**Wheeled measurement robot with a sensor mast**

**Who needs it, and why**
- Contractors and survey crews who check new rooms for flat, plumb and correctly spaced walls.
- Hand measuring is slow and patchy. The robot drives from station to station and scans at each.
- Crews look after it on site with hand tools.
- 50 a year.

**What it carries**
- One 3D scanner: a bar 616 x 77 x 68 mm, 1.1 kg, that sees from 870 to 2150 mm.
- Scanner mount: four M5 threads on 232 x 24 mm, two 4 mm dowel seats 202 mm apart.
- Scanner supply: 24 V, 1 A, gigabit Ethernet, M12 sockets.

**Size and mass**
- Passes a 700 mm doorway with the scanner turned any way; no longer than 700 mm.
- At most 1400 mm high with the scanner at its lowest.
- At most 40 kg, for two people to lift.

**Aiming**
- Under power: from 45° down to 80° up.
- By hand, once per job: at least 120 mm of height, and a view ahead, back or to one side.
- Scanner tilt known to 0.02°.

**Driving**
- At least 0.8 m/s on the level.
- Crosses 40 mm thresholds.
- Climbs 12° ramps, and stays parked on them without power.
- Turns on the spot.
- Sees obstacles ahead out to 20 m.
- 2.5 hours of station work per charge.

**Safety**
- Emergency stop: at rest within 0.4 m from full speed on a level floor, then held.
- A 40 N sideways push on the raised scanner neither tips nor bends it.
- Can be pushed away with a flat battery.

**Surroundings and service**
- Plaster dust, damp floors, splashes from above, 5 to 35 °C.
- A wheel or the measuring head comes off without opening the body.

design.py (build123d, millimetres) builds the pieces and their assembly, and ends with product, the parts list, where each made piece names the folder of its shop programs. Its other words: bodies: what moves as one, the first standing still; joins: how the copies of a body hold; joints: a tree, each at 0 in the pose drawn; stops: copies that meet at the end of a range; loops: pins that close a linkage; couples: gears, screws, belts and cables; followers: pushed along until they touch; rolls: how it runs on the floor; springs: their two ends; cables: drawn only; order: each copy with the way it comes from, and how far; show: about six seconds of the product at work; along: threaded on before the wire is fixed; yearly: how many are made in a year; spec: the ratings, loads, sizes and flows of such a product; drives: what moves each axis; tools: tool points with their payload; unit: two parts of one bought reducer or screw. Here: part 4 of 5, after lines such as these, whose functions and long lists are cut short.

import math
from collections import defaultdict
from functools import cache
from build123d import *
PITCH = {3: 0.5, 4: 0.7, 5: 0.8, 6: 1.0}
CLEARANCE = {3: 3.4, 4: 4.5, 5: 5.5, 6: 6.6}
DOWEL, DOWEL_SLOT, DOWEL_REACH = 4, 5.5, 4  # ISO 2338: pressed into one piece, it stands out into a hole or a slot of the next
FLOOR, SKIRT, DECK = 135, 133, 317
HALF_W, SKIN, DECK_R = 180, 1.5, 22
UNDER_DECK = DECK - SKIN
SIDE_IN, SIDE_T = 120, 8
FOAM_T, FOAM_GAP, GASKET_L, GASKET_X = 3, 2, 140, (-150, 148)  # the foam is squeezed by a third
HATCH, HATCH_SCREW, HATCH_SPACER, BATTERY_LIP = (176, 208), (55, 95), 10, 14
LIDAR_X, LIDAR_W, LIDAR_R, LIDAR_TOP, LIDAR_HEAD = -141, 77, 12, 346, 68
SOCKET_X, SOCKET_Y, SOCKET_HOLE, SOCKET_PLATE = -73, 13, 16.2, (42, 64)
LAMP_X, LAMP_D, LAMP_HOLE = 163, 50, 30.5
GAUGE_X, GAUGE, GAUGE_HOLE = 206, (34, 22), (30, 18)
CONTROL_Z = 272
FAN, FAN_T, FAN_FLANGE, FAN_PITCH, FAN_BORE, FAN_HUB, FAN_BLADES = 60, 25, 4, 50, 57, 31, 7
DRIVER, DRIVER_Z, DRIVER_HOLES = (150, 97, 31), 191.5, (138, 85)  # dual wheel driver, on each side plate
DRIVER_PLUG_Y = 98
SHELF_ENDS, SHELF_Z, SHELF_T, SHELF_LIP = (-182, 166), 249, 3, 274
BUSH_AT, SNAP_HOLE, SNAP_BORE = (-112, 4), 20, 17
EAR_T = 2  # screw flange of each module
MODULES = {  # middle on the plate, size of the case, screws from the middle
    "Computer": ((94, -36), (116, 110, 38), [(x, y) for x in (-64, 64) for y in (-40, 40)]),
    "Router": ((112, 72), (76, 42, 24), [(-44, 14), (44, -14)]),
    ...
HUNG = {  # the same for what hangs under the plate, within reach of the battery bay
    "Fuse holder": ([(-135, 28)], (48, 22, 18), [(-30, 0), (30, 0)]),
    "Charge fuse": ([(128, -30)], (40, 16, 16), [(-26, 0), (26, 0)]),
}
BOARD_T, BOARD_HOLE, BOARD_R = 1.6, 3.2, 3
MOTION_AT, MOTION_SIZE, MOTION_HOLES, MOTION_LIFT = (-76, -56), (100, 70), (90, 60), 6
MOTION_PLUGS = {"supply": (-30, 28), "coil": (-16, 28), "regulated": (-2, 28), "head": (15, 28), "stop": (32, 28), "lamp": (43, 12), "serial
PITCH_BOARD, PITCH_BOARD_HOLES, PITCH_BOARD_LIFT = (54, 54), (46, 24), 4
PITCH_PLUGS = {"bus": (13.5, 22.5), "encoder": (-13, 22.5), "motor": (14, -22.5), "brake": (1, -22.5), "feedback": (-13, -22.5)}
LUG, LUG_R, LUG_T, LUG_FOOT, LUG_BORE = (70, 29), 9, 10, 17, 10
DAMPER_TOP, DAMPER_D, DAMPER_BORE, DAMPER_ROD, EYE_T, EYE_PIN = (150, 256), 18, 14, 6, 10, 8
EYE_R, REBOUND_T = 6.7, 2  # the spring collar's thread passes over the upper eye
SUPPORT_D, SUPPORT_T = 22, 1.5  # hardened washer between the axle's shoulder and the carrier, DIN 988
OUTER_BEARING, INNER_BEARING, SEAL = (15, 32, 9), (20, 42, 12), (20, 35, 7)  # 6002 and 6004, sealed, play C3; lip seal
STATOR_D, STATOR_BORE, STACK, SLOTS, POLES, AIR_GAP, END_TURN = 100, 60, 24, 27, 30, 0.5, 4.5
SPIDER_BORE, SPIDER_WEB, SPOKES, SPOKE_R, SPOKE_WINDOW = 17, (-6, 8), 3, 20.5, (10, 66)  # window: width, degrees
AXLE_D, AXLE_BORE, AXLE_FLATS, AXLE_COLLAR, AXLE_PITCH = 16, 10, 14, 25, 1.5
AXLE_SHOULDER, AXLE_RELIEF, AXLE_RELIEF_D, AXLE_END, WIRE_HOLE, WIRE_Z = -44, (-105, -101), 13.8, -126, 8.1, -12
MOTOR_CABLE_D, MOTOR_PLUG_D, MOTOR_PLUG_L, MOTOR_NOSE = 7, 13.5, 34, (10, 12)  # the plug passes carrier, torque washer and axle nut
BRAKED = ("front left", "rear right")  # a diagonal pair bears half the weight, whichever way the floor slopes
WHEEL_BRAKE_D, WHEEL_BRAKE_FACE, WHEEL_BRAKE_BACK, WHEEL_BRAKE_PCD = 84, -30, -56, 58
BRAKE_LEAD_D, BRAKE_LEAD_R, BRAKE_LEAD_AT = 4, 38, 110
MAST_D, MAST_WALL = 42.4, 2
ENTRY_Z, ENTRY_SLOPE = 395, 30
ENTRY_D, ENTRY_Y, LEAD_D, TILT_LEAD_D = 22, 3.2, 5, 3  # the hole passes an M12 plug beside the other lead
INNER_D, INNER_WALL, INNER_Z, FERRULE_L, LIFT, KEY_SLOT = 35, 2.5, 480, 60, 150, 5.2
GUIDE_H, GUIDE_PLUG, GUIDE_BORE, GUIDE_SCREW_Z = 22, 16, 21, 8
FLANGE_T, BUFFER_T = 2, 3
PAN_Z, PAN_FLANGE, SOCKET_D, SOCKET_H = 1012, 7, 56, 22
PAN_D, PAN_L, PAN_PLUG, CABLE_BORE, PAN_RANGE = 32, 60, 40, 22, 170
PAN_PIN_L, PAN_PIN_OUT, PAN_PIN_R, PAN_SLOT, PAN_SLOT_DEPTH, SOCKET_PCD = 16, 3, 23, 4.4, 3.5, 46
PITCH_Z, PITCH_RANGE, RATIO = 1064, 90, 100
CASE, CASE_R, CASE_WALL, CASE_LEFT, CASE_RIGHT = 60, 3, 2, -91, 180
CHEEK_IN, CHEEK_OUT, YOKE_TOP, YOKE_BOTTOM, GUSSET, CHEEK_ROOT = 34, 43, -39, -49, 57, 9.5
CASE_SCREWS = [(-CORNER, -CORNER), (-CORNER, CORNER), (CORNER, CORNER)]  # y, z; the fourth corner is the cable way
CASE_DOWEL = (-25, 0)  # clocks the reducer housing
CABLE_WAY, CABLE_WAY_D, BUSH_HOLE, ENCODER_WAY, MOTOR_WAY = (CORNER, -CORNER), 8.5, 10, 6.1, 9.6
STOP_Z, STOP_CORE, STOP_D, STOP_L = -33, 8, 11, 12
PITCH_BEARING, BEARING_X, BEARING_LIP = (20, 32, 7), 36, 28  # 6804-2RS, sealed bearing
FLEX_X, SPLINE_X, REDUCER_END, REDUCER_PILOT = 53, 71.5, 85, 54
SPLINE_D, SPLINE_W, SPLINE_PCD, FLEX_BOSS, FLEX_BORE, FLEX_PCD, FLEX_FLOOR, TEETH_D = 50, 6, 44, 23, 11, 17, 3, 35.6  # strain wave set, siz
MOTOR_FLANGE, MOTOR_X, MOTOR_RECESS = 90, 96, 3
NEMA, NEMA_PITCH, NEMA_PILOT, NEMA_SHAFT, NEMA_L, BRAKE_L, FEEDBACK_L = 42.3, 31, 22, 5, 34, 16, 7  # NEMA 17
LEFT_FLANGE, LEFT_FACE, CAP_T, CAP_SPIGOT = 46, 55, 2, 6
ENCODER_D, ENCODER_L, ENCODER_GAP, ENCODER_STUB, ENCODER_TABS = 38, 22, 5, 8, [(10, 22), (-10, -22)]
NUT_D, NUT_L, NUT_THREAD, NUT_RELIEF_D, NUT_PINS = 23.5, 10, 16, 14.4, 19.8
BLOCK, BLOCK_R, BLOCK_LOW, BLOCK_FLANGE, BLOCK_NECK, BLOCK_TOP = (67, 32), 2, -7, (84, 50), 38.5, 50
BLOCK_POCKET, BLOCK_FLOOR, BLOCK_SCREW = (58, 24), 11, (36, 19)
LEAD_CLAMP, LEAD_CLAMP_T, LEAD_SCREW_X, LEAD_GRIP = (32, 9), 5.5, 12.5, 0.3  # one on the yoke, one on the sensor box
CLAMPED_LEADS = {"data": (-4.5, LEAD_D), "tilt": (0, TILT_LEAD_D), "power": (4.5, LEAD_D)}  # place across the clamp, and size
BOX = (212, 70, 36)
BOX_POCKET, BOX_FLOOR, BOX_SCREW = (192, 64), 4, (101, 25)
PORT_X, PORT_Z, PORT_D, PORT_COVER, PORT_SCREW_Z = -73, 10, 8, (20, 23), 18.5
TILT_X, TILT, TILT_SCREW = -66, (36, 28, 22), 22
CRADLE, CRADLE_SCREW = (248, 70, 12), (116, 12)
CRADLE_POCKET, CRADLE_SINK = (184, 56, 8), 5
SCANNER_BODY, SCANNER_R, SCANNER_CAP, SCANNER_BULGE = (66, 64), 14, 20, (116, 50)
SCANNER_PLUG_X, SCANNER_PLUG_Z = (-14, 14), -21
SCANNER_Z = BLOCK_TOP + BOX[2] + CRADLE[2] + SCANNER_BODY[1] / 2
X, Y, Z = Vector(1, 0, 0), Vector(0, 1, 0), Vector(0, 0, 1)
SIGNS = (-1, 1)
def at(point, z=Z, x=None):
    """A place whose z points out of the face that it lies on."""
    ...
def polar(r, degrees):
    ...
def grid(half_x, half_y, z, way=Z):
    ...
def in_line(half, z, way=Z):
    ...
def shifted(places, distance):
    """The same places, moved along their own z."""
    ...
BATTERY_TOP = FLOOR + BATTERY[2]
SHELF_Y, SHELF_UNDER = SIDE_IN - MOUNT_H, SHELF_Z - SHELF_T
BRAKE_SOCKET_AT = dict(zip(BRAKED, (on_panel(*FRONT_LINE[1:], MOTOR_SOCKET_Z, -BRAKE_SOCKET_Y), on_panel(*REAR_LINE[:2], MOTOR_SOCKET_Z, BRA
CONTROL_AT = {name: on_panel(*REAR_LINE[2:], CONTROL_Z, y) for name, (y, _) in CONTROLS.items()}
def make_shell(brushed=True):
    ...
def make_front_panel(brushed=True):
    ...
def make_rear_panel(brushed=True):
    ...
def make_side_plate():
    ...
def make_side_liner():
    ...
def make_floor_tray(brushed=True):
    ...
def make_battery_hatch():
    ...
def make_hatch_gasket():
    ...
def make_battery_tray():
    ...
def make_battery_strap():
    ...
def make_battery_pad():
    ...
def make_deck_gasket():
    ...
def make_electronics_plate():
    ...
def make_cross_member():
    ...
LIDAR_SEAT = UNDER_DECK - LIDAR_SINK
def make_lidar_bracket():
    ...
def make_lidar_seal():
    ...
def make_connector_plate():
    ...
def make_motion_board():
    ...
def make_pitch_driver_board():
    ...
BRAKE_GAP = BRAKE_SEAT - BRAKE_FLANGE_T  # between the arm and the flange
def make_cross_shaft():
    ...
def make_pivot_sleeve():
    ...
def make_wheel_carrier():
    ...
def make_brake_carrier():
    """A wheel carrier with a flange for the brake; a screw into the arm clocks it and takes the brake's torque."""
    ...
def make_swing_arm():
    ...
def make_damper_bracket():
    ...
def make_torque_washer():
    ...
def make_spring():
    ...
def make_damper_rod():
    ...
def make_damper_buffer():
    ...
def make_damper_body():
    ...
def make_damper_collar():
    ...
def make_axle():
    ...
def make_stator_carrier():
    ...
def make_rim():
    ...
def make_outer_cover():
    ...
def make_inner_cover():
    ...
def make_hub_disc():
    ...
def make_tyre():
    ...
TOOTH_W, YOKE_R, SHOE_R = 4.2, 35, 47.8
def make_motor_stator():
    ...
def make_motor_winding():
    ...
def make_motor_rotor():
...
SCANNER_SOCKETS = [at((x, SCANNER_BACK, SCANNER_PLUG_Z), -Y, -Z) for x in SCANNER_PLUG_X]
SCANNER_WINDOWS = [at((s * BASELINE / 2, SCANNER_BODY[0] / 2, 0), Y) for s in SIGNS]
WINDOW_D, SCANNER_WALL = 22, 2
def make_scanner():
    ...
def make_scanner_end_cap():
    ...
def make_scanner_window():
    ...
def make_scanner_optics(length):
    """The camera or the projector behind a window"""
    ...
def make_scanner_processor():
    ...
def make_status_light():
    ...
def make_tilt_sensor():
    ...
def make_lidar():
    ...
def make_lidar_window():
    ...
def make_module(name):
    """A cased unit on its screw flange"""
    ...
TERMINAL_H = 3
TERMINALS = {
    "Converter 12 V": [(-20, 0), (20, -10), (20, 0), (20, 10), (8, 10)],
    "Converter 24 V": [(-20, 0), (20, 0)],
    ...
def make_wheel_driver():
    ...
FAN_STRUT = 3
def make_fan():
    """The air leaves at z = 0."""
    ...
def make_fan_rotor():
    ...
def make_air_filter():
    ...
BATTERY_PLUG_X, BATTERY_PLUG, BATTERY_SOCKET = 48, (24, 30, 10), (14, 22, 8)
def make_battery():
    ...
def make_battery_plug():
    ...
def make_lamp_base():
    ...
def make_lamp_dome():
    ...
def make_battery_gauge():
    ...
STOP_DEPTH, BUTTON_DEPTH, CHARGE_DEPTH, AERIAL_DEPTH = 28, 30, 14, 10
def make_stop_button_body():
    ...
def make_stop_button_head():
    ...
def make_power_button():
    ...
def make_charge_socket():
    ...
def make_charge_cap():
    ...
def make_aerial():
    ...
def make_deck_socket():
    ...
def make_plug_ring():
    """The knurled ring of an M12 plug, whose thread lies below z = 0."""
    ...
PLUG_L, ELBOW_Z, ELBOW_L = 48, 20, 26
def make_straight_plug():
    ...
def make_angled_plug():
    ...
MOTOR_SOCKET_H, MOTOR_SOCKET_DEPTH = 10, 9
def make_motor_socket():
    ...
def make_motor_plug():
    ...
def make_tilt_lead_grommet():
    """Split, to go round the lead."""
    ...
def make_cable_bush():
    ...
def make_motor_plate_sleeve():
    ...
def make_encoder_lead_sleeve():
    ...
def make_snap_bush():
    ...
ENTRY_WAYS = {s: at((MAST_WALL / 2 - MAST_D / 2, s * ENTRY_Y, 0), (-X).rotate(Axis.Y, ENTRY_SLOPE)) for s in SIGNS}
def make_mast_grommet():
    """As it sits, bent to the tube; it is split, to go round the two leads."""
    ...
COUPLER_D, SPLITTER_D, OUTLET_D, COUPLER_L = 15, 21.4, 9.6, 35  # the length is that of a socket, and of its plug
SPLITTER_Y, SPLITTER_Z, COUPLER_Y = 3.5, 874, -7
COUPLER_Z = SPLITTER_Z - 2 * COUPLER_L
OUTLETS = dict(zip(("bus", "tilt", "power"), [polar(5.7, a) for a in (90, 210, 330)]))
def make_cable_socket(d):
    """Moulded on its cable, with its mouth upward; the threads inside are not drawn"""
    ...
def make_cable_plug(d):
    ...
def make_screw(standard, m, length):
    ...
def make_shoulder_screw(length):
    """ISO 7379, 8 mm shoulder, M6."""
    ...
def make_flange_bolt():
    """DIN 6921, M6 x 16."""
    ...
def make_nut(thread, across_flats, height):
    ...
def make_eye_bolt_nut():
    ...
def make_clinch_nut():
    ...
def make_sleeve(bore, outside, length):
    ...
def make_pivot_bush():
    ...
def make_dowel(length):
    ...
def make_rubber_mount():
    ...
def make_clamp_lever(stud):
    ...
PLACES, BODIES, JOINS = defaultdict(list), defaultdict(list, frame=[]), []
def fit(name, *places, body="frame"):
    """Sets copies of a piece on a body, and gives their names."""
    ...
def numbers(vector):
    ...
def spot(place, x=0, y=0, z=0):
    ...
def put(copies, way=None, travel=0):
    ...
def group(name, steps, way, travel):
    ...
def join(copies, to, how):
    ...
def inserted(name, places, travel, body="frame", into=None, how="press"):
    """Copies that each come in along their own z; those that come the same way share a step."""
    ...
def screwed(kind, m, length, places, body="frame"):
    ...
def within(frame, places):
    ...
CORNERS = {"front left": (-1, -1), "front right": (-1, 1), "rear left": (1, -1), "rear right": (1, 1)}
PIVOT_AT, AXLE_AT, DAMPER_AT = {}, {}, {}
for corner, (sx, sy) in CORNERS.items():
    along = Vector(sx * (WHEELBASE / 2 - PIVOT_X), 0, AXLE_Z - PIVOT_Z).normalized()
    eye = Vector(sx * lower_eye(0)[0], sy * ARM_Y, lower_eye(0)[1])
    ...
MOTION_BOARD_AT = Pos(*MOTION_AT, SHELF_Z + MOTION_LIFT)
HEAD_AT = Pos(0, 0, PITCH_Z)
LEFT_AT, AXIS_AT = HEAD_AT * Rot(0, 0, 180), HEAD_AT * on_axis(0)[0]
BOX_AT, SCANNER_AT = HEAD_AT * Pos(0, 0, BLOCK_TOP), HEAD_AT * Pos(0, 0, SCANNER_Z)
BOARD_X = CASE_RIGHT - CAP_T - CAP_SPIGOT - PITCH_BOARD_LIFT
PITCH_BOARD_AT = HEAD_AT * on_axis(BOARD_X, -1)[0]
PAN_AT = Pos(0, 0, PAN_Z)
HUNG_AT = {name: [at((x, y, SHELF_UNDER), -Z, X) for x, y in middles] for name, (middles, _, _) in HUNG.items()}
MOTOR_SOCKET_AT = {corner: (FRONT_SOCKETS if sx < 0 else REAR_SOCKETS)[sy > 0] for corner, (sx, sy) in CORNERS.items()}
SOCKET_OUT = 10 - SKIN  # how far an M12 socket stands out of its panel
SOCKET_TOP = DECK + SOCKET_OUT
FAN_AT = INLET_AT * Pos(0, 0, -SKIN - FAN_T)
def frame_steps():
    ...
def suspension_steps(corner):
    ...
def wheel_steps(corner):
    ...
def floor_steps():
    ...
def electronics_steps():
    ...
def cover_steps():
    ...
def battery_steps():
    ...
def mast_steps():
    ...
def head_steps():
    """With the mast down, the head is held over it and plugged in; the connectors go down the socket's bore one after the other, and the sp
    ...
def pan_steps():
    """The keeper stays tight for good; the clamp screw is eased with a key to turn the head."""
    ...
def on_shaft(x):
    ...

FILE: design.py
def pitch_drive_steps():
    yoke = fit("Yoke", HEAD_AT, body="head")
    spigot = fit("Head spigot", PAN_AT, body="head")
    journal = put(spigot) + inserted("Pan stop pin", [PAN_AT * Pos(PAN_PIN_R, 0, -PAN_PIN_OUT)], 15, "head", spigot)
    steps = put(yoke) + group("spigot", journal, -Z, 15) + screwed("Sunk", 4, 12, within(HEAD_AT, YOKE_SCREWS), "head")
    steps += inserted("Dowel 4x12", within(HEAD_AT, around_axis(CHEEK_OUT + DOWEL_REACH - 12, [CASE_DOWEL])), 15, "head", yoke)
    stops = within(HEAD_AT, STOP_HOLES)
    for k, stop in enumerate(stops, 1):
        steps += inserted("Pitch stop post", [stop], 10, "head") + inserted("Pitch stop buffer", [stop], 15, "head", [f"Pitch stop post-{k}"])
    steps += screwed("Cap", 5, 20, shifted(stops, STOP_L), "head")
    steps += inserted("Cable bush", within(HEAD_AT, around_axis(CHEEK_IN, [CABLE_WAY], -1)), 12, "head", yoke)

    steps += put(fit("Bearing plate", LEFT_AT, body="head"), -X, 20) + screwed("Cap", 4, 10, within(LEFT_AT, around_axis(LEFT_FLANGE, LEFT_SCREWS)), "head")
    steps += inserted("Encoder lead sleeve", within(LEFT_AT, around_axis(CHEEK_IN, LEFT_WAY)), 25, "head", ["Bearing plate-1"], "glue")
    steps += put(fit("Reducer housing", HEAD_AT, body="head"), X, 25)
    for side, way, seat in ((HEAD_AT, X, "Reducer housing-1"), (LEFT_AT, -X, "Bearing plate-1")):
        place = side * on_axis(BEARING_X)[0]
        steps += put(join(fit("Pitch bearing outer ring", place, body="head"), [seat], "press") + fit("Pitch bearing inner ring", place, body="scanner"), way, 55)
    steps += put(fit("Pitch shaft", AXIS_AT, body="scanner"), X, 165) + inserted("Preload nut", within(HEAD_AT, on_axis(-BEARING_END, -1)), 30, "scanner")
    steps += put(fit("Flexspline", on_shaft(FLEX_X), body="scanner"), X, 40) + screwed("Cap", 3, 8, within(AXIS_AT, shifted(FLEX_HOLES, FLEX_FLOOR)), "scanner")
    steps += put(fit("Circular spline", on_shaft(SPLINE_X), body="head"), X, 20)
    steps += screwed("Cap", 3, 12, within(HEAD_AT, around_axis(SPLINE_X + SPLINE_W, circle_of(SPLINE_PCD, 6))), "head")
    steps += screwed("Cap", 5, 8, [HEAD_AT * GREASE_HOLE], "head")

    encoder = LEFT_AT * on_axis(LEFT_FACE)[0]
    steps += put(fit("Pitch encoder", encoder, body="head") + fit("Pitch encoder hub", encoder, body="scanner"), -X, 20)
    steps += screwed("Cap", 3, 6, within(LEFT_AT, around_axis(LEFT_FACE + 1, ENCODER_TABS)), "head")
    steps += screwed("Set", 3, 4, [encoder * at((ENCODER_STUB / 2 + 4, 0, 2.5), X)], "scanner")
    steps += put(fit("Encoder cover", LEFT_AT, body="head"), -X, 45) + screwed("Cap", 5, 8, within(LEFT_AT, LEFT_COVER_HOLES), "head")
    return steps + put(fit("End cap", LEFT_AT * Pos(-CASE_LEFT, 0, 0), body="head"), -X, 15) + screwed("Button", 3, 6, within(LEFT_AT, cover_holes(-CASE_LEFT - CAP_X)), "head")

def pitch_motor_steps():
    """After the scanner, whose screws the motor's cover would hide."""
    rear = MOTOR_X + NEMA_L
    motor = fit("Pitch motor", on_shaft(MOTOR_X), body="head") + fit("Pitch motor shaft", on_shaft(MOTOR_X), body="pitch rotor")
    motor += fit("Pitch brake", on_shaft(rear), body="head") + fit("Motor encoder", on_shaft(rear + BRAKE_L), body="head")
    plate = fit("Motor plate", HEAD_AT, body="head")
    drive = put(plate) + inserted("Motor plate sleeve", within(HEAD_AT, around_axis(REDUCER_END, [CABLE_WAY])), 15, "head", plate, "glue") + put(motor, X, 35)
    drive += screwed("Cap", 3, 12, within(HEAD_AT, around_axis(REDUCER_END + MOTOR_RECESS, NEMA_HOLES, -1)), "head")
    drive += put(fit("Wave generator", on_shaft(SPLINE_X), body="pitch rotor"), -X, 20)
    drive += screwed("Set", 3, 4, [on_shaft(SPLINE_X + WAVE_SET_Z) * at(way * (r + 4), way) for way, r in ((X, NEMA_SHAFT / 2), (Y, 2))], "pitch rotor")
    steps = group("pitch motor", drive, X, 25) + screwed("Cap", 4, 55, within(HEAD_AT, around_axis(MOTOR_FLANGE, CASE_SCREWS)), "head")
    steps += put(fit("Motor cover", HEAD_AT, body="head"), X, 70) + screwed("Button", 3, 6, within(HEAD_AT, MOTOR_COVER_HOLES), "head")
    posts = within(HEAD_AT, around_axis(BOARD_X + PITCH_BOARD_LIFT, CAP_BOARD_HOLES, -1))
    cap = put(fit("End cap", HEAD_AT * Pos(CASE_RIGHT, 0, 0), body="head")) + inserted("Pitch board spacer", posts, 10, "head")
    cap += inserted("Pitch driver board", [PITCH_BOARD_AT], 15, "head") + screwed("Cap", 3, 10, shifted(posts, PITCH_BOARD_LIFT + BOARD_T), "head")
    return steps + group("pitch driver", cap, X, 30) + screwed("Button", 3, 6, within(HEAD_AT, RIGHT_CAP_HOLES), "head")


def lead_clamp_steps(place, body):
    clamp = HEAD_AT * place
    steps = inserted("Lead saddle", [clamp], 8, body) + inserted("Lead cap", [clamp], 8, body)
    return steps + screwed("Button", 3, 16, within(clamp, in_line(LEAD_SCREW_X, LEAD_CLAMP_T)), body)


def scanner_steps():
    """The sensor box is filled first and lies beside the yoke, while its lead and the scanner's two are threaded down the spigot and clamped."""
    body = "scanner"
    box = put(fit("Sensor box", BOX_AT, body=body))
    box += inserted("Tilt sensor", [BOX_AT * Pos(TILT_X, 0, BOX_FLOOR)], 40, body) + screwed("Cap", 3, 6, within(BOX_AT, shifted(TILT_HOLES, EAR_T)), body)
    box += inserted("Tilt lead grommet", [BOX_AT * BOX_LEAD_HOLE], 10, body, ["Sensor box-1"])
    box += inserted("Service cover", [BOX_AT * PORT * Pos(0, -PORT_Z, 0)], 10, body) + screwed("Button", 3, 6, shifted([BOX_AT * PORT_SCREW], SKIN), body)
    box += put(fit("Lead bracket", HEAD_AT, body=body), -Y, 10) + screwed("Button", 3, 6, within(HEAD_AT, LEAD_FOOT_HOLES), body)
    steps = [{"group": "sensor box", "steps": box}] + lead_clamp_steps(YOKE_CLAMP_AT, "head")
    block = fit("Pitch block", HEAD_AT, body=body)
    steps += put(block, Z, 45) + screwed("Cap", 5, 20, within(HEAD_AT, BLOCK_SHAFT_HOLES), body) + inserted("Keeper screw", within(HEAD_AT, KEEPER_HOLES), 22, body)
    steps += inserted("Dowel 4x12", within(HEAD_AT, shifted(BLOCK_DOWELS, DOWEL_REACH - 12)), 15, body, block)
    steps += put(["@sensor box"], Z, 15) + screwed("Cap", 4, 12, within(BOX_AT, grid(*BLOCK_SCREW, BOX_FLOOR)), body)
    cradle = BOX_AT * Pos(0, 0, BOX[2])
    lid = put(fit("Scanner cradle", cradle, body=body)) + inserted("Dowel 4x20", within(cradle, in_line(BOX_SCREW[0], -DOWEL_REACH)), 20, body, ["Scanner cradle-1"])
    steps += group("cradle", lid, Z, 15) + screwed("Cap", 4, 16, within(cradle, grid(*BOX_SCREW, CRADLE[2] - CRADLE_SINK)), body)

    windows = within(SCANNER_AT, SCANNER_WINDOWS)
    unit = fit("Scanner", SCANNER_AT, body=body) + fit("Scanner end cap", *[SCANNER_AT * Rot(0, 0, a) * Pos(SCANNER_HALF, 0, 0) for a in (0, 180)], body=body)
    unit += fit("Scanner window", *windows, body=body) + fit("Scanner projector", *shifted(windows[:1], -SCANNER_WALL), body=body) + fit("Scanner camera", *shifted(windows[1:], -SCANNER_WALL), body=body)
    unit += fit("Scanner processor", SCANNER_AT * Pos(0, 0, SCANNER_WALL - SCANNER_BODY[1] / 2), body=body)
    unit += fit("Scanner status light", SCANNER_AT * at((0, SCANNER_BACK, SCANNER_PLUG_Z - 5), -Y), body=body)
    steps += put(unit, Z, 15) + screwed("Cap", 5, 20, within(cradle, grid(*CRADLE_SCREW, 0, -Z)), body)
    data, power = within(SCANNER_AT, SCANNER_SOCKETS)
    steps += put(fit("Data plug ring", data, body=body) + fit("Angled data plug", data, body=body), -Y, 15)
    steps += put(fit("Plug ring", power, body=body) + fit("Angled plug", power, body=body), -Y, 15)
    return steps + lead_clamp_steps(BOX_CLAMP_AT, body)


ORDER = frame_steps()
for corner in CORNERS:
    ORDER += suspension_steps(corner)
ORDER += floor_steps() + electronics_steps() + cover_steps()
for corner in CORNERS:
    ORDER += wheel_steps(corner)
ORDER += battery_steps() + mast_steps() + head_steps() + pan_steps()


# ---------------------------------------------------------------- cable runs
CORNER_R, FLEXED_R = 3.05, 6  # bends, in cable diameters: laid fast, and moving with a swing arm


def cable(d, *stations, colour="black", bend=CORNER_R):
    """A cable along straight runs with round bends. A name among the points says which body holds those after it."""
    points, body = [], "frame"
    for station in stations:
        if isinstance(station, str):
            body = station
        else:
            points.append((body, Vector(station)))
    ways = [(b - a).normalized() for (_, a), (_, b) in zip(points, points[1:])]
    through = [(*points[0], ways[0])]
    for (body, point), come, go in zip(points[1:], ways, ways[1:]):
        half = math.radians(come.get_angle(go)) / 2
        reach = bend * d * math.tan(half)
        if half > 0.01:
            crown = point + (go - come).normalized() * reach * math.tan(half / 2)
            through += [(body, point - come * reach, come), (body, crown, (come + go).normalized())]
        through.append((body, point + go * reach, go))
    through.append((*points[-1], ways[-1]))
    return {"d": d, "finish": f"{colour} rubber", "through": [[body, numbers(point), numbers(way)] for body, point, way in through]}


def terminal(name, k):
    (x, y), size, _ = MODULES[name]
    return Vector(x + TERMINALS[name][k][0], y + TERMINALS[name][k][1], SHELF_Z + size[2] + TERMINAL_H)


def hung_terminal(name, k):
    return spot(HUNG_AT[name][0], *TERMINALS[name][k], HUNG[name][1][2] + TERMINAL_H)


def spliced(*runs):
    """One cable from several runs; between them it hangs free."""
    return runs[0] | {"through": [station for run in runs for station in run["through"]]}


PLUG_H, LOOP_X, LOOP_Z, NOSE_LOOP_X = 7, 82, 182, -240


def motion_plug(name):
    return spot(MOTION_BOARD_AT, *MOTION_PLUGS[name], BOARD_T + PLUG_H)


def pitch_plug(name):
    return spot(PITCH_BOARD_AT, *PITCH_PLUGS[name], BOARD_T + PLUG_H)


def over(point, z):
    return Vector(point.X, point.Y, z)


def bridge(d, start, end, z, *between, colour="black"):
    """From one upright terminal to another, at height z."""
    return cable(d, start, over(start, z), *[(x, y, z) for x, y in between], over(end, z), end, colour=colour)


def body_cables():
    """Inside the body"""
    block = [terminal("Distribution block", k) for k in range(10)]
    (cx, cy), (length, _, _), _ = MODULES["Computer"]
    ports = [Vector(cx - length / 2 + 2, cy + 20 * k, SHELF_Z + 14) for k in range(-2, 3)]
    (rx, ry), (router_l, _, _), _ = MODULES["Router"]
    router = [Vector(rx - router_l / 2, ry + y, SHELF_Z + 12) for y in (-12, 0, 12)]
    pack, gx, gy = BATTERY_TOP + BATTERY_PLUG[2] / 2, *BUSH_AT
    plug_x = BATTERY_PLUG_X + BATTERY_PLUG[0] / 2
    driver_top, gap = DRIVER_Z + DRIVER[1] / 2, (SHELF_Y + SIDE_IN) / 2
    fuse_in, fuse_out, charge_in, charge_out = (hung_terminal(name, k) for name in ("Fuse holder", "Charge fuse") for k in (0, 1))
    data, power = (Vector(SOCKET_X, s * SOCKET_Y, UNDER_DECK - 12) for s in SIGNS)
    rear = {name: spot(CONTROL_AT[name], z=-depth) for name, depth in (("stop", STOP_DEPTH), ("aerial", AERIAL_DEPTH), ("power", BUTTON_DEPTH), ("charge", CHARGE_DEPTH))}
    lamp, gauge, lidar = Vector(LAMP_X, 0, DECK - 14), Vector(GAUGE_X, 0, DECK - 12), Vector(LIDAR_X, 0, LIDAR_SEAT)
    volts = [terminal("Converter 12 V", k) for k in range(5)]
    fan = spot(FAN_AT, z=FAN_STRUT / 2) - Z * FAN / 2
    down = SHELF_ENDS[1] + 12

    def slack(side, y):
        """A loop that lets the battery down on its hatch, to be unplugged."""
        return (side * plug_x, y, pack), (side * LOOP_X, y, pack), (side * LOOP_X, y, LOOP_Z)

    def by_the_nose(y_out, y_back, z, end):
        """A loop that lets the shell be lifted by 250, to be unplugged."""
        return (-100, y_out, z), (NOSE_LOOP_X, y_out, z), (NOSE_LOOP_X, y_back, z), (end.X - 45, y_back, z), over(end, z), end

    runs = [
        cable(4.5, *slack(-1, gy + 9), over(fuse_in, LOOP_Z), fuse_in, colour="red"),
        cable(4.5, fuse_out, over(fuse_out, 200), (gx, gy - 3, 200), (gx, gy - 3, 284), (-150, -8, 284), over(block[0], 284), block[0], colour="red"),
        cable(4.5, *slack(-1, gy + 3), (gx, gy + 3, LOOP_Z), (gx, gy + 3, 284), over(block[5], 284), block[5]),
        cable(4, *slack(1, -6), over(charge_out, LOOP_Z), charge_out),
        cable(4, charge_in, over(charge_in, 198), (down, rear["charge"].Y, 228), (down, rear["charge"].Y, CONTROL_Z), rear["charge"]),
        cable(3, *slack(1, 6), (LOOP_X + 30, 6, LOOP_Z), (LOOP_X + 30, 6, pack), (LOOP_X + 58, 6, pack), (down, rear["power"].Y, pack), (down, rear["power"].Y, CONTROL_Z), rear["power"]),
        bridge(4.5, block[4], terminal("Contactor", 0), 297, colour="red"),
        bridge(4, block[1], volts[0], 288, (-150, 15), (-125, 20)),
        bridge(4, block[3], terminal("Converter 24 V", 0), 283, (-135, 37), (-92, 37)),
        bridge(3, block[2], motion_plug("supply"), 280, (-140, 20), (-128, -20)),
        bridge(3, motion_plug("coil"), terminal("Contactor", 3), 302, (-92, 30)),
        bridge(3, terminal("Converter 24 V", 1), motion_plug("regulated"), 280, (-56, 44), (-56, 0)),
        cable(4, volts[1], over(volts[1], 283), (-4, ports[4].Y, 283), (14, ports[4].Y, ports[4].Z), ports[4]),
        cable(3, volts[3], over(volts[3], 281), (20, router[1].Y, 281), (45, router[1].Y, router[1].Z), router[1]),
        cable(3, volts[4], over(volts[4], 287), (10, 26, 287), (60, 26, 270), (fan.X - 12, 28, 270), (fan.X, 28, fan.Z - 11), over(fan, fan.Z - 11), fan),  # two cores
        cable(4, router[0], router[0] - X * 68, (6, ports[3].Y, 256), ports[3] - X * 8, ports[3], colour="blue"),
        cable(3, motion_plug("serial"), over(motion_plug("serial"), 276), (-5, ports[0].Y, 276), ports[0] - X * 18, ports[0], colour="grey"),
        cable(3, motion_plug("stop"), over(motion_plug("stop"), 291), (40, 34, 291), (150, rear["stop"].Y, 286), rear["stop"] - X * 18, rear["stop"], colour="yellow"),
        cable(3, router[2] + X * router_l, router[2] + X * (router_l + 20), rear["aerial"] - X * 24, rear["aerial"]),
        # what the shell carries
        cable(4, ports[2], ports[2] - X * 22, (-8, -36, 288), (-42, -36, 288), (-66, -58, 288), *by_the_nose(-66, -20, 288, data), colour="blue"),
        cable(4, ports[1], ports[1] - X * 22, (-8, -50, 294), *by_the_nose(-50, -2.2, 294, lidar - Y * 2.2), colour="blue"),
        cable(3, volts[2], over(volts[2], 293), *by_the_nose(30, 2.2, 293, lidar + Y * 2.2)),
        cable(3, motion_plug("head"), over(motion_plug("head"), 274), (-75, -12, 272), *by_the_nose(-12, -40, 272, power)[:3], (-100, -38, 280), (-86, 0, 284), over(power, 284), power),
        bridge(3, motion_plug("lamp"), lamp, 293, (110, -44), (110, 100), (lamp.X, 100)),
        bridge(3, motion_plug("gauge"), gauge, 295, (-70, -98), (gauge.X - 22, -98), (gauge.X - 22, 70), (gauge.X, 70)),
    ]
    for s, plus, minus, can in ((-1, 2, 6, "can left"), (1, 1, 9, "can right")):
        runs.append(bridge(3.6, terminal("Contactor", plus), Vector(-56, s * gap, driver_top), 298, colour="red"))
        runs.append(bridge(3.6, block[minus], Vector(-48, s * gap, driver_top), 290 + 12 * (s < 0), (-130, s * 96), (-70, s * 96)))
        runs.append(bridge(3, motion_plug(can), Vector(-24, s * gap, driver_top), 283, colour="grey"))
    under = SHELF_UNDER - 7
    for corner, name, x in zip(BRAKED, ("front brake", "rear brake"), (-96, -83)):
        pins, (tail, clear) = motion_plug(name), (spot(BRAKE_SOCKET_AT[corner], z=-SKIN - depth) for depth in (12, 36))
        onward = [(x, -gap, 222), (x - 10, clear.Y, 222)] if clear.X < 0 else [(x, -gap, under), (x, -70, under), (clear.X - 10, clear.Y, under)]
        runs.append(cable(BRAKE_LEAD_D, pins, over(pins, 282), (x, -gap, 282), *onward, clear, tail))
    return runs


def motor_cables(corner):
    """From the hollow axle, in a loop to its plug; from the socket to the driver; the brake's own loop; and the wires inside the wheel."""
    sx, sy = CORNERS[corner]
    axle, arm, socket = AXLE_AT[corner], f"{corner} arm", MOTOR_SOCKET_AT[corner]
    plug = Vector(sx * (DRIVER[0] / 2 - 4), sy * DRIVER_PLUG_Y, DRIVER_Z)
    runs = [
        cable(MOTOR_CABLE_D, arm, spot(axle, z=WIRE_Z - 14), spot(axle, z=AXLE_END), spot(axle, z=AXLE_END - 50), "frame", spot(socket, z=76), spot(socket, z=MOTOR_SOCKET_H + MOTOR_PLUG_L), bend=FLEXED_R),
        cable(MOTOR_CABLE_D, spot(socket, z=-MOTOR_SOCKET_DEPTH), spot(socket, z=-29), plug + X * sx * 24, plug),
    ]
    if corner in BRAKED:
        lead, socket = axle * Pos(*polar(BRAKE_LEAD_R, BRAKE_LEAD_AT), WHEEL_BRAKE_BACK), BRAKE_SOCKET_AT[corner] * Pos(0, 0, SOCKET_OUT + PLUG_L)
        runs.append(cable(BRAKE_LEAD_D, arm, spot(lead), spot(lead, z=-20), spot(lead, z=-85), "frame", spot(socket, z=32), spot(socket)))
    low, links = WIRE_Z - 0.9, -STACK / 2 - 3.3
    for x, colour in ((-2.1, "yellow"), (0, "green"), (2.1, "blue")):  # the three phases
        runs.append(cable(2, arm, *[spot(axle, *p) for p in ((x, 0, WIRE_Z - 14), (x, 0, low), (x, 16, low), (x, 23, links), (x, YOKE_R - 2, links))], colour=colour))
    high = WIRE_Z + 1.6
    return runs + [cable(2, arm, *[spot(axle, *p) for p in ((0, -2.2, WIRE_Z - 14), (0, -2.2, high), (0, SPOKE_R, high), (0, SPOKE_R, SPIDER_WEB[1] - 7))], colour="grey")]


# The mast's cables are laid in a limp coil, narrow in the guide and wide above it. Its 240 of slack serve the lift of 150 or, with the mast down, the 200 for unplugging the head;
# their sockets then stay hanging over the mast's mouth
COIL_R, COIL_PITCH, COIL_TURNS, COIL_Z = (7, 12), 46, 6.75, 454
BUS_SEAT = (0, 6)  # where the pitch driver's lead lies in the spigot's bore
LOOP_FOOT, LOOP_TOP = (24, -100, -54), 30  # the service loop, with the scanner level: its lowest point, and how far it runs on from the upper clamp


def mast_cable(s):
    """From a deck plug through the mast to the coupler or splitter."""
    top, entry = SOCKET_TOP + PLUG_L, Pos(0, 0, ENTRY_Z) * ENTRY_WAYS[s]
    rise = cable(LEAD_D, (SOCKET_X, s * SOCKET_Y, top), (SOCKET_X, s * SOCKET_Y, ENTRY_Z + 30), spot(entry, z=9), spot(entry, z=-35), (3, 4 * s, ENTRY_Z + 35))

    def wound(angle):
        z = COIL_Z + angle * COIL_PITCH / 360
        return Vector(*polar(min(COIL_R[1], COIL_R[0] + max(0, z - INNER_Z - GUIDE_PLUG) / 20), angle + 90 * s), z)

    coil = [["mast", numbers(wound(a)), numbers((wound(a + 1) - wound(a - 1)).normalized())] for a in range(90, round(360 * COIL_TURNS) + 1, 45)]
    end = [0, COUPLER_Y, COUPLER_Z] if s < 0 else [0, SPLITTER_Y, SPLITTER_Z]
    past = [["head", [0, COIL_R[1], COUPLER_Z + 10], numbers(Z)]] * (s > 0)  # the power cable passes the coupler
    return rise | {"through": rise["through"] + coil + past + [["head", end, numbers(Z)]]}


def head_cables():
    """The leads to the pitch driver board are threaded with their crimped contacts, and the housings are clicked on after.
    They are 50 longer than drawn and lie folded beside the motor, so that the end cap can be drawn out"""
    def head(x, y, z):
        return Vector(x, y, PITCH_Z + z)

    way_y, way_z = CABLE_WAY
    bus, encoder, feedback, brake, motor = (pitch_plug(name) for name in ("bus", "encoder", "feedback", "brake", "motor"))
    rear, plug_y, plug_z = MOTOR_X + NEMA_L, SCANNER_BACK - ELBOW_Z, SCANNER_Z + SCANNER_PLUG_Z - ELBOW_L

    def from_its_plug(name):
        if name == "data":  # past the splitter
            past = SPLITTER_Y - (SPLITTER_D + LEAD_D) / 2 - 0.2
            return [(0, y, SPLITTER_Z + z) for y, z in ((COUPLER_Y, 0), (COUPLER_Y, 2), (past, 14), (past, COUPLER_L + 3), (COUPLER_Y, COUPLER_L + 18), (COUPLER_Y, 2 * COUPLER_L + 6))]
        x, y = OUTLETS[name]
        return [(x, y + SPLITTER_Y, SPLITTER_Z + 2 * COUPLER_L + z) for z in (0, 2)]

    def over_the_axis(name, *onward, colour="black"):
        """Clamped on the yoke and on the sensor box, with a free loop of 220 between the clamps, so that nothing slides in the spigot.
        From looking down to looking up, the loop bends at a radius of 26 or more and touches nothing."""
        (x, d), low, high = CLAMPED_LEADS[name], *(HEAD_AT * clamp * lead_way(name) for clamp in (YOKE_CLAMP_AT, BOX_CLAMP_AT))
        bend, foot = spot(low, z=-25.5), head(*LOOP_FOOT) + X * x
        below = cable(d, "head", *from_its_plug(name), over(bend, PAN_Z - PAN_L + 20), bend, spot(low, z=16), foot + Y * 15, foot, colour=colour)
        return spliced(below, cable(d, "scanner", spot(high, z=LOOP_TOP), spot(high, z=-17), *onward))

    sensor, grommet = head(TILT_X + TILT[0] / 2, -8, BLOCK_TOP + 20), BOX_AT * BOX_LEAD_HOLE
    runs = [
        cable(LEAD_D, "head", *from_its_plug("bus"), (*BUS_SEAT, PAN_Z - PAN_L + 15), head(*BUS_SEAT, way_z - 2), head(14, way_y - 1.1, way_z + 1.1), head(rear, way_y - 1.1, way_z + 1.1), bus - X * 12, bus),
        over_the_axis("tilt", spot(grommet, z=10), spot(grommet, z=-27), sensor + X * 15, sensor, colour="grey"),
        cable(3, "head", head(-LEFT_FACE - 20, 13.4, -13.4), head(-LEFT_FACE - 20, way_y, way_z), head(-CHEEK_IN + 6, way_y, way_z), head(10, way_y + 1.8, way_z - 1.8), head(rear + 8, way_y + 1.8, way_z - 1.8), head(rear + 8, encoder.Y, way_z - 1), encoder, colour="grey"),
        cable(3, "head", head(rear, 15, 16), head(rear + 8, 15, 16), motor - X * 8, motor),
        cable(2, "head", head(rear + BRAKE_L, brake.Y, 17.5), head(rear + BRAKE_L + 3, brake.Y, 17.5), brake - X * 3, brake, colour="red"),
        cable(2, "head", head(rear + BRAKE_L + 3.5, -7.5, 13), feedback - X * (feedback.X - rear - BRAKE_L - 3.5), feedback, colour="grey"),
    ]
    for name, s, plug in zip(("data", "power"), SIGNS, SCANNER_PLUG_X):
        runs += [mast_cable(s), over_the_axis(name, head(plug, plug_y, plug_z - 8), head(plug, plug_y, plug_z))]
    return runs


if __name__ == "__main__":
    assembly = Compound(children=[
        *[place * make_cross_shaft() for place in PLACES["Cross shaft"]],  # Cross shaft
        *[place * make_side_plate() for place in PLACES["Side plate"]],  # Side plate
        *[place * make_side_liner() for place in PLACES["Side liner"]],  # Side liner
        *[place * make_wheel_driver() for place in PLACES["Wheel driver"]],  # Wheel driver
        *[place * make_damper_bracket() for place in PLACES["Damper bracket"]],  # Damper bracket
        *[place * make_pivot_sleeve() for place in PLACES["Pivot sleeve"]],  # Pivot sleeve
        *[place * make_swing_arm() for place in PLACES["Swing arm"]],  # Swing arm
        *[place * make_pivot_bush() for place in PLACES["Pivot bush"]],  # Pivot bush
        *[place * make_sleeve(EYE_PIN, LUG_BORE, LUG_T) for place in PLACES["Eye bush"]],  # Eye bush
        *[place * make_wheel_carrier() for place in PLACES["Wheel carrier"]],  # Wheel carrier
        *[place * make_brake_carrier() for place in PLACES["Brake carrier"]],  # Brake carrier
        *[place * make_sleeve(5.3, 10, BRAKE_GAP) for place in PLACES["Brake anchor spacer"]],  # Brake anchor spacer
        *[place * make_wheel_brake() for place in PLACES["Wheel brake"]],  # Wheel brake
        *[place * make_wheel_brake_disc() for place in PLACES["Wheel brake disc"]],  # Wheel brake disc
        *[place * make_wheel_brake_lever() for place in PLACES["Wheel brake lever"]],  # Wheel brake lever
        *[place * make_sleeve(6.4, 25, 1.5) for place in PLACES["Pivot washer"]],  # Pivot washer
        *[place * make_flange_bolt() for place in PLACES["Pivot bolt"]],  # Pivot bolt
        *[place * make_damper_body() for place in PLACES["Damper body"]],  # Damper body
        *[place * make_damper_rod() for place in PLACES["Damper rod"]],  # Damper rod
        *[place * make_damper_buffer() for place in PLACES["Damper buffer"]],  # Damper buffer
        *[place * make_sleeve(DAMPER_ROD, DAMPER_BORE - 2, REBOUND_T) for place in PLACES["Rebound buffer"]],  # Rebound buffer
        *[place * make_spring() for place in PLACES["Spring"]],  # Spring
        *[place * make_damper_collar() for place in PLACES["Spring collar"]],  # Spring collar
        *[place * make_shoulder_screw(EYE_T) for place in PLACES["Upper eye bolt"]],  # Upper eye bolt
        *[place * make_shoulder_screw(2 * LUG_T) for place in PLACES["Lower eye bolt"]],  # Lower eye bolt
        *[place * make_sleeve(6.4, 12, 1.6) for place in PLACES["Eye bolt washer"]],  # Eye bolt washer
        *[place * make_eye_bolt_nut() for place in PLACES["Eye bolt nut"]],  # Eye bolt nut
        *[place * make_stator_carrier() for place in PLACES["Stator carrier"]],  # Stator carrier
        *[place * make_motor_stator() for place in PLACES["Motor stator"]],  # Motor stator
        *[place * make_motor_winding() for place in PLACES["Motor winding"]],  # Motor winding
        *[place * make_wheel_encoder() for place in PLACES["Wheel encoder"]],  # Wheel encoder
        *[place * make_rim() for place in PLACES["Rim"]],  # Rim
        *[place * make_inner_cover() for place in PLACES["Inner cover"]],  # Inner cover
        *[place * make_motor_rotor() for place in PLACES["Motor rotor"]],  # Motor rotor
        *[place * make_tyre() for place in PLACES["Tyre"]],  # Tyre
        *[place * make_shaft_seal() for place in PLACES["Shaft seal"]],  # Shaft seal
        *[place * make_outer_cover() for place in PLACES["Outer cover"]],  # Outer cover
        *[place * make_encoder_ring() for place in PLACES["Encoder ring"]],  # Encoder ring
        *[place * make_axle() for place in PLACES["Axle"]],  # Axle
        *[place * make_key() for place in PLACES["Key"]],  # Key
        *[place * make_wire_sleeve() for place in PLACES["Wire sleeve"]],  # Wire sleeve
        *[place * make_axle_seal() for place in PLACES["Axle seal"]],  # Axle seal
        *[place * make_circlip() for place in PLACES["Circlip"]],  # Circlip
        *[place * make_outer_ring(*INNER_BEARING) for place in PLACES["Inner bearing outer ring"]],  # Inner bearing outer ring
        *[place * make_outer_ring(*OUTER_BEARING) for place in PLACES["Outer bearing outer ring"]],  # Outer bearing outer ring
        *[place * make_inner_ring(*INNER_BEARING) for place in PLACES["Inner bearing inner ring"]],  # Inner bearing inner ring
        *[place * make_inner_ring(*OUTER_BEARING) for place in PLACES["Outer bearing inner ring"]],  # Outer bearing inner ring
        *[place * make_hub_disc() for place in PLACES["Hub disc"]],  # Hub disc
        *[place * make_sleeve(AXLE_D, SUPPORT_D, SUPPORT_T) for place in PLACES["Support washer"]],  # Support washer
        *[place * make_torque_washer() for place in PLACES["Torque washer"]],  # Torque washer
        *[place * make_nut(AXLE_D, 24, 14.8) for place in PLACES["Axle nut"]],  # Axle nut
        *[place * make_floor_tray() for place in PLACES["Floor tray"]],  # Floor tray
        *[place * make_clinch_nut() for place in PLACES["Clinch nut"]],  # Clinch nut
        *[place * make_electronics_plate() for place in PLACES["Electronics plate"]],  # Electronics plate
        *[place * make_snap_bush() for place in PLACES["Snap bush"]],  # Snap bush
        *[place * make_rubber_mount() for place in PLACES["Rubber mount"]],  # Rubber mount
        *[place * make_module("Computer") for place in PLACES["Computer"]],  # Computer
        *[place * make_module("Router") for place in PLACES["Router"]],  # Router
        *[place * make_module("Converter 12 V") for place in PLACES["Converter 12 V"]],  # Converter 12 V
        *[place * make_module("Converter 24 V") for place in PLACES["Converter 24 V"]],  # Converter 24 V
        *[place * make_module("Contactor") for place in PLACES["Contactor"]],  # Contactor
        *[place * make_module("Distribution block") for place in PLACES["Distribution block"]],  # Distribution block
        *[place * make_module("Fuse holder") for place in PLACES["Fuse holder"]],  # Fuse holder
        *[place * make_module("Charge fuse") for place in PLACES["Charge fuse"]],  # Charge fuse
        *[place * make_sleeve(BOARD_HOLE, 6, MOTION_LIFT) for place in PLACES["Motion board spacer"]],  # Motion board spacer
        *[place * make_motion_board() for place in PLACES["Motion board"]],  # Motion board
        *[place * make_cross_member() for place in PLACES["Cross-member"]],  # Cross-member
        *[place * make_deck_gasket() for place in PLACES["Deck gasket"]],  # Deck gasket
        *[place * make_front_panel() for place in PLACES["Front panel"]],  # Front panel
        *[place * make_motor_socket() for place in PLACES["Motor socket"]],  # Motor socket
        *[place * make_motor_plug() for place in PLACES["Motor plug"]],  # Motor plug
        *[place * make_rear_panel() for place in PLACES["Rear panel"]],  # Rear panel
        *[place * make_deck_socket() for place in PLACES["Brake socket"]],  # Brake socket
        *[place * make_fan() for place in PLACES["Fan"]],  # Fan
        *[place * make_fan_rotor() for place in PLACES["Fan rotor"]],  # Fan rotor
        *[place * make_air_filter() for place in PLACES["Air filter"]],  # Air filter
        *[place * make_nut(4, 7, 3.2) for place in PLACES["Vent nut"]],  # Vent nut
        *[place * make_stop_button_body() for place in PLACES["Stop button"]],  # Stop button
        *[place * make_stop_button_head() for place in PLACES["Stop button head"]],  # Stop button head
        *[place * make_nut(16, 19, 3) for place in PLACES["Panel nut M16"]],  # Panel nut M16
        *[place * make_power_button() for place in PLACES["Power button"]],  # Power button
        *[place * make_nut(22, 25, 3) for place in PLACES["Panel nut M22"]],  # Panel nut M22
        *[place * make_charge_socket() for place in PLACES["Charge socket"]],  # Charge socket
        *[place * make_charge_cap() for place in PLACES["Charge cap"]],  # Charge cap
        *[place * make_aerial() for place in PLACES["Aerial"]],  # Aerial
        *[place * make_nut(12, 15, 2.5) for place in PLACES["Panel nut M12"]],  # Panel nut M12
        *[place * make_shell() for place in PLACES["Shell"]],  # Shell
        *[place * make_lidar_bracket() for place in PLACES["Lidar bracket"]],  # Lidar bracket
        *[place * make_lidar() for place in PLACES["Lidar"]],  # Lidar
        *[place * make_lidar_window() for place in PLACES["Lidar window"]],  # Lidar window
        *[place * make_lidar_seal() for place in PLACES["Lidar seal"]],  # Lidar seal
        *[place * make_deck_socket() for place in PLACES["Deck socket"]],  # Deck socket
        *[place * make_deck_socket() for place in PLACES["Data socket"]],  # Data socket
        *[place * make_connector_plate() for place in PLACES["Connector plate"]],  # Connector plate
        *[place * make_nut(16, 19, 3) for place in PLACES["Socket nut"]],  # Socket nut
        *[place * make_lamp_base() for place in PLACES["Lamp base"]],  # Lamp base
        *[place * make_lamp_dome() for place in PLACES["Lamp dome"]],  # Lamp dome
        *[place * make_nut(30, 36, 5) for place in PLACES["Lamp nut"]],  # Lamp nut

        *[place * make_battery_gauge() for place in PLACES["Battery gauge"]],  # Battery gauge
        *[place * make_battery_strap() for place in PLACES["Battery strap"]],  # Battery strap
        *[place * make_battery() for place in PLACES["Battery"]],  # Battery
        *[place * make_battery_pad() for place in PLACES["Battery pad"]],  # Battery pad
        *[place * make_battery_hatch() for place in PLACES["Battery hatch"]],  # Battery hatch
        *[place * make_sleeve(CLEARANCE[4], HATCH_SPACER, FOAM_GAP) for place in PLACES["Hatch spacer"]],  # Hatch spacer
        *[place * make_hatch_gasket() for place in PLACES["Hatch gasket"]],  # Hatch gasket
        *[place * make_battery_tray() for place in PLACES["Battery tray"]],  # Battery tray
        *[place * make_battery_plug() for place in PLACES["Battery plug"]],  # Battery plug
        *[place * make_mast_foot() for place in PLACES["Mast foot"]],  # Mast foot
        *[place * make_lower_tube() for place in PLACES["Lower tube"]],  # Lower tube
        *[place * make_mast_grommet() for place in PLACES["Mast grommet"]],  # Mast grommet
        *[place * make_inner_tube() for place in PLACES["Inner tube"]],  # Inner tube
        *[place * make_mast_collar() for place in PLACES["Mast collar"]],  # Mast collar
        *[place * make_mast_latch() for place in PLACES["Mast latch"]],  # Mast latch
        *[place * make_sleeve(INNER_D + 1, MAST_D - 0.4, BUFFER_T) for place in PLACES["Lift buffer"]],  # Lift buffer
        *[place * make_ferrule() for place in PLACES["Ferrule"]],  # Ferrule
        *[place * make_upper_tube() for place in PLACES["Upper tube"]],  # Upper tube
        *[place * make_cable_socket(COUPLER_D) for place in PLACES["Head coupler"]],  # Head coupler
        *[place * make_cable_plug(COUPLER_D) for place in PLACES["Head coupler plug"]],  # Head coupler plug
        *[place * make_cable_socket(SPLITTER_D) for place in PLACES["Head splitter"]],  # Head splitter
        *[place * make_cable_plug(OUTLET_D) for place in PLACES["Head splitter plug"]],  # Head splitter plug
        *[place * make_head_spigot() for place in PLACES["Head spigot"]],  # Head spigot
        *[place * make_dowel(PAN_PIN_L) for place in PLACES["Pan stop pin"]],  # Pan stop pin
        *[place * make_dowel(12) for place in PLACES["Dowel 4x12"]],  # Dowel 4x12
        *[place * make_dowel(20) for place in PLACES["Dowel 4x20"]],  # Dowel 4x20
        *[place * make_mast_guide() for place in PLACES["Mast guide"]],  # Mast guide
        *[place * make_drag_ring() for place in PLACES["Drag ring"]],  # Drag ring
        *[place * make_clamp_lever(25) for place in PLACES["Collar lever"]],  # Collar lever
        *[place * make_plug_ring() for place in PLACES["Plug ring"]],  # Plug ring
        *[place * make_straight_plug() for place in PLACES["Straight plug"]],  # Straight plug
        *[place * make_plug_ring() for place in PLACES["Data plug ring"]],  # Data plug ring
        *[place * make_straight_plug() for place in PLACES["Straight data plug"]],  # Straight data plug
        *[place * make_yoke() for place in PLACES["Yoke"]],  # Yoke
        *[place * make_head_socket() for place in PLACES["Head socket"]],  # Head socket
        *[place * make_sleeve(5.3, STOP_CORE, STOP_L) for place in PLACES["Pitch stop post"]],  # Pitch stop post
        *[place * make_sleeve(STOP_CORE - 0.5, STOP_D, STOP_L) for place in PLACES["Pitch stop buffer"]],  # Pitch stop buffer
        *[place * make_cable_bush() for place in PLACES["Cable bush"]],  # Cable bush
        *[place * make_bearing_plate() for place in PLACES["Bearing plate"]],  # Bearing plate
        *[place * make_encoder_lead_sleeve() for place in PLACES["Encoder lead sleeve"]],  # Encoder lead sleeve
        *[place * make_reducer_housing() for place in PLACES["Reducer housing"]],  # Reducer housing
        *[place * make_outer_ring(*PITCH_BEARING) for place in PLACES["Pitch bearing outer ring"]],  # Pitch bearing outer ring
        *[place * make_inner_ring(*PITCH_BEARING) for place in PLACES["Pitch bearing inner ring"]],  # Pitch bearing inner ring
        *[place * make_pitch_shaft() for place in PLACES["Pitch shaft"]],  # Pitch shaft
        *[place * make_preload_nut() for place in PLACES["Preload nut"]],  # Preload nut
        *[place * make_flexspline() for place in PLACES["Flexspline"]],  # Flexspline
        *[place * make_circular_spline() for place in PLACES["Circular spline"]],  # Circular spline
        *[place * make_pitch_motor() for place in PLACES["Pitch motor"]],  # Pitch motor
        *[place * make_pitch_motor_shaft() for place in PLACES["Pitch motor shaft"]],  # Pitch motor shaft
        *[place * make_pitch_brake() for place in PLACES["Pitch brake"]],  # Pitch brake
        *[place * make_motor_encoder() for place in PLACES["Motor encoder"]],  # Motor encoder
        *[place * make_motor_plate() for place in PLACES["Motor plate"]],  # Motor plate
        *[place * make_motor_plate_sleeve() for place in PLACES["Motor plate sleeve"]],  # Motor plate sleeve
        *[place * make_wave_generator() for place in PLACES["Wave generator"]],  # Wave generator
        *[place * make_pitch_encoder() for place in PLACES["Pitch encoder"]],  # Pitch encoder
        *[place * make_pitch_encoder_hub() for place in PLACES["Pitch encoder hub"]],  # Pitch encoder hub
        *[place * make_encoder_cover() for place in PLACES["Encoder cover"]],  # Encoder cover
        *[place * make_end_cap() for place in PLACES["End cap"]],  # End cap
        *[place * make_motor_cover() for place in PLACES["Motor cover"]],  # Motor cover
        *[place * make_sleeve(BOARD_HOLE, 6, PITCH_BOARD_LIFT) for place in PLACES["Pitch board spacer"]],  # Pitch board spacer
        *[place * make_pitch_driver_board() for place in PLACES["Pitch driver board"]],  # Pitch driver board
        *[place * make_pitch_block() for place in PLACES["Pitch block"]],  # Pitch block
        *[place * make_lead_saddle() for place in PLACES["Lead saddle"]],  # Lead saddle
        *[place * make_lead_cap() for place in PLACES["Lead cap"]],  # Lead cap
        *[place * make_screw("ISO7380", 4, 20) for place in PLACES["Keeper screw"]],  # Keeper screw
        *[place * make_tilt_lead_grommet() for place in PLACES["Tilt lead grommet"]],  # Tilt lead grommet
        *[place * make_sensor_box() for place in PLACES["Sensor box"]],  # Sensor box
        *[place * make_tilt_sensor() for place in PLACES["Tilt sensor"]],  # Tilt sensor
        *[place * make_service_cover() for place in PLACES["Service cover"]],  # Service cover
        *[place * make_lead_bracket() for place in PLACES["Lead bracket"]],  # Lead bracket
        *[place * make_scanner_cradle() for place in PLACES["Scanner cradle"]],  # Scanner cradle
        *[place * make_scanner() for place in PLACES["Scanner"]],  # Scanner
        *[place * make_scanner_end_cap() for place in PLACES["Scanner end cap"]],  # Scanner end cap
        *[place * make_scanner_window() for place in PLACES["Scanner window"]],  # Scanner window
        *[place * make_scanner_optics(40) for place in PLACES["Scanner projector"]],  # Scanner projector
        *[place * make_scanner_optics(28) for place in PLACES["Scanner camera"]],  # Scanner camera
        *[place * make_scanner_processor() for place in PLACES["Scanner processor"]],  # Scanner processor
        *[place * make_status_light() for place in PLACES["Scanner status light"]],  # Scanner status light
        *[place * make_angled_plug() for place in PLACES["Angled plug"]],  # Angled plug
        *[place * make_angled_plug() for place in PLACES["Angled data plug"]],  # Angled data plug
        *[place * make_plunger_body() for place in PLACES["Pan detent"]],  # Pan detent
        *[place * make_plunger_ball() for place in PLACES["Pan detent ball"]],  # Pan detent ball
        *[place * make_screw("ISO7380", 3, 6) for place in PLACES["Button screw M3x6"]],  # Button screw M3x6
        *[place * make_screw("ISO7380", 3, 16) for place in PLACES["Button screw M3x16"]],  # Button screw M3x16
        *[place * make_screw("ISO7380", 4, 8) for place in PLACES["Button screw M4x8"]],  # Button screw M4x8
        *[place * make_screw("ISO7380", 4, 10) for place in PLACES["Button screw M4x10"]],  # Button screw M4x10
        *[place * make_screw("ISO7380", 4, 16) for place in PLACES["Button screw M4x16"]],  # Button screw M4x16
        *[place * make_screw("ISO4762", 3, 5) for place in PLACES["Cap screw M3x5"]],  # Cap screw M3x5
        *[place * make_screw("ISO4762", 3, 6) for place in PLACES["Cap screw M3x6"]],  # Cap screw M3x6
        *[place * make_screw("ISO4762", 3, 8) for place in PLACES["Cap screw M3x8"]],  # Cap screw M3x8
        *[place * make_screw("ISO4762", 3, 10) for place in PLACES["Cap screw M3x10"]],  # Cap screw M3x10
        *[place * make_screw("ISO4762", 3, 12) for place in PLACES["Cap screw M3x12"]],  # Cap screw M3x12
        *[place * make_screw("ISO4762", 4, 10) for place in PLACES["Cap screw M4x10"]],  # Cap screw M4x10
        *[place * make_screw("ISO4762", 4, 12) for place in PLACES["Cap screw M4x12"]],  # Cap screw M4x12
        *[place * make_screw("ISO4762", 4, 16) for place in PLACES["Cap screw M4x16"]],  # Cap screw M4x16
        *[place * make_screw("ISO4762", 4, 20) for place in PLACES["Cap screw M4x20"]],  # Cap screw M4x20
        *[place * make_screw("ISO4762", 4, 55) for place in PLACES["Cap screw M4x55"]],  # Cap screw M4x55
        *[place * make_screw("ISO4762", 5, 8) for place in PLACES["Cap screw M5x8"]],  # Cap screw M5x8
        *[place * make_screw("ISO4762", 5, 10) for place in PLACES["Cap screw M5x10"]],  # Cap screw M5x10
        *[place * make_screw("ISO4762", 5, 20) for place in PLACES["Cap screw M5x20"]],  # Cap screw M5x20
        *[place * make_screw("ISO4762", 5, 25) for place in PLACES["Cap screw M5x25"]],  # Cap screw M5x25
        *[place * make_screw("ISO4026", 3, 4) for place in PLACES["Set screw M3x4"]],  # Set screw M3x4
        *[place * make_screw("ISO4026", 5, 6) for place in PLACES["Set screw M5x6"]],  # Set screw M5x6
        *[place * make_screw("ISO4026", 5, 8) for place in PLACES["Set screw M5x8"]],  # Set screw M5x8
        *[place * make_screw("ISO4026", 5, 10) for place in PLACES["Set screw M5x10"]],  # Set screw M5x10
        *[place * make_screw("ISO10642", 3, 6) for place in PLACES["Sunk screw M3x6"]],  # Sunk screw M3x6
        *[place * make_screw("ISO10642", 4, 12) for place in PLACES["Sunk screw M4x12"]],  # Sunk screw M4x12
        *[place * make_screw("ISO10642", 5, 30) for place in PLACES["Sunk screw M5x30"]],  # Sunk screw M5x30
        *[place * make_screw("ISO10642", 6, 20) for place in PLACES["Sunk screw M6x20"]],  # Sunk screw M6x20
    ])


# ---------------------------------------------------------------- the product
def thread(d, pitch, start, end, male=False):
    return {"male": male, "d": d, "pitch": pitch, "from": numbers(start), "to": numbers(end)}


def axial(d, pitch, start, end, male=False):
    return thread(d, pitch, Z * start, Z * end, male)


def holes(places, m, depth):
    return [thread(m, PITCH[m], p.position, spot(p, z=-depth)) for p in places]


def made(material, finish, threads=(), **more):
    return {"material": material, "finish": finish, **({"threads": list(threads)} if threads else {}), **more}


def bought(name, material, finish, grams, threads=(), **more):
    return {"bought": name, "grams": grams, **made(material, finish, threads, **more)}


SHEET, PLATE, TUBE = "aluminium 5052-H32", "aluminium 6061-T6", "aluminium 6063-T6"
WHITE, BLACK, GREY, BRIGHT = "#e9eaec paint", "#1c1c1e anodised aluminium", "#33353a anodised aluminium", "aluminium"
MADE = {
    "Shell": made(SHEET, WHITE),
    "Front panel": made(SHEET, WHITE),
    "Rear panel": made(SHEET, WHITE),
    "Side plate": made(PLATE, BLACK),
    "Side liner": made("PET", "black plastic"),
    "Floor tray": made(SHEET, BLACK),
    "Battery hatch": made(SHEET, BLACK),
    "Battery strap": made(SHEET, BRIGHT),
    "Battery pad": made("foam", "black foam"),
    "Deck gasket": made("foam", "black foam"),
    "Electronics plate": made(SHEET, BRIGHT),
    "Cross-member": made(PLATE, BRIGHT),
    "Lidar bracket": made(PLATE, BLACK),
    "Connector plate": made(SHEET, BLACK),
    "Motion board": made("FR4", "green plastic"),
    "Pitch driver board": made("FR4", "green plastic"),
    "Cross shaft": made("stainless steel 420", "stainless steel"),  # bar bought quenched and tempered, 1.4021 QT700
    "Pivot sleeve": made("stainless steel 420", "stainless steel"),  # bar bought quenched and tempered, 1.4021 QT700
    "Swing arm": made(PLATE, BLACK),
    "Wheel carrier": made(PLATE, BLACK),
    "Damper bracket": made(PLATE, BLACK),
    "Torque washer": made("stainless steel 304", "stainless steel"),
    "Spring": made("spring steel", "black paint"),
    "Axle": made("alloy steel 42CrMo4", "zinc steel"),
    "Stator carrier": made(PLATE, BRIGHT),
    "Rim": made(PLATE, BRIGHT),
    "Inner cover": made(PLATE, BRIGHT),
    "Outer cover": made(PLATE, BRIGHT),
    "Hub disc": made("acrylic", "#1d3fa8 plastic"),
    "Tyre": made("rubber NR", "black rubber"),
    "Mast foot": made(PLATE, BLACK),
    "Lower tube": made(TUBE, BLACK),
    "Upper tube": made(TUBE, BLACK),
    "Inner tube": made(TUBE, BLACK),
    "Ferrule": made(PLATE, BLACK),
    "Mast guide": made("acetal (POM)", "white plastic"),
    "Mast collar": made(PLATE, BLACK),
    "Head spigot": made(PLATE, BLACK),
    "Head socket": made(PLATE, BLACK),
    "Yoke": made(PLATE, GREY),
    "Reducer housing": made(PLATE, GREY),
    "Motor plate": made(PLATE, GREY),
    "Bearing plate": made(PLATE, GREY),
    "Motor cover": made(TUBE, GREY),
    "Encoder cover": made(TUBE, GREY),
    "End cap": made(PLATE, GREY),
    "Pitch shaft": made("alloy steel 42CrMo4", "blackened steel", [axial(NUT_THREAD, 1, -LEFT_FACE + 1, NUT_START, male=True)]),
    "Preload nut": made("stainless steel 303", "stainless steel", [axial(NUT_THREAD, 1, 0, NUT_L)]),  # set with thread lock
    "Pitch block": made(PLATE, BLACK),
    "Sensor box": made(PLATE, BLACK),
    "Service cover": made(SHEET, BRIGHT),
    "Scanner cradle": made(PLATE, BLACK),
    "Lead bracket": made(SHEET, BLACK),
    "Lead saddle": made("PA12", "black plastic"),
    "Lead cap": made("PA12", "black plastic"),
    "Battery tray": made(SHEET, BRIGHT),
    "Hatch gasket": made("foam", "black foam"),
    "Lidar seal": made("rubber EPDM", "black rubber"),
    "Brake carrier": made(PLATE, BLACK),
}

STEEL, ZINC, NICKEL, ALU, DARK = "steel", "zinc steel", "nickel", "aluminium", "#18181a plastic"
DAMPER = "oil damper for a coil spring, 115 mm between eyes when extended, 22 mm stroke, with bump and rebound buffers, body M18 x 1"
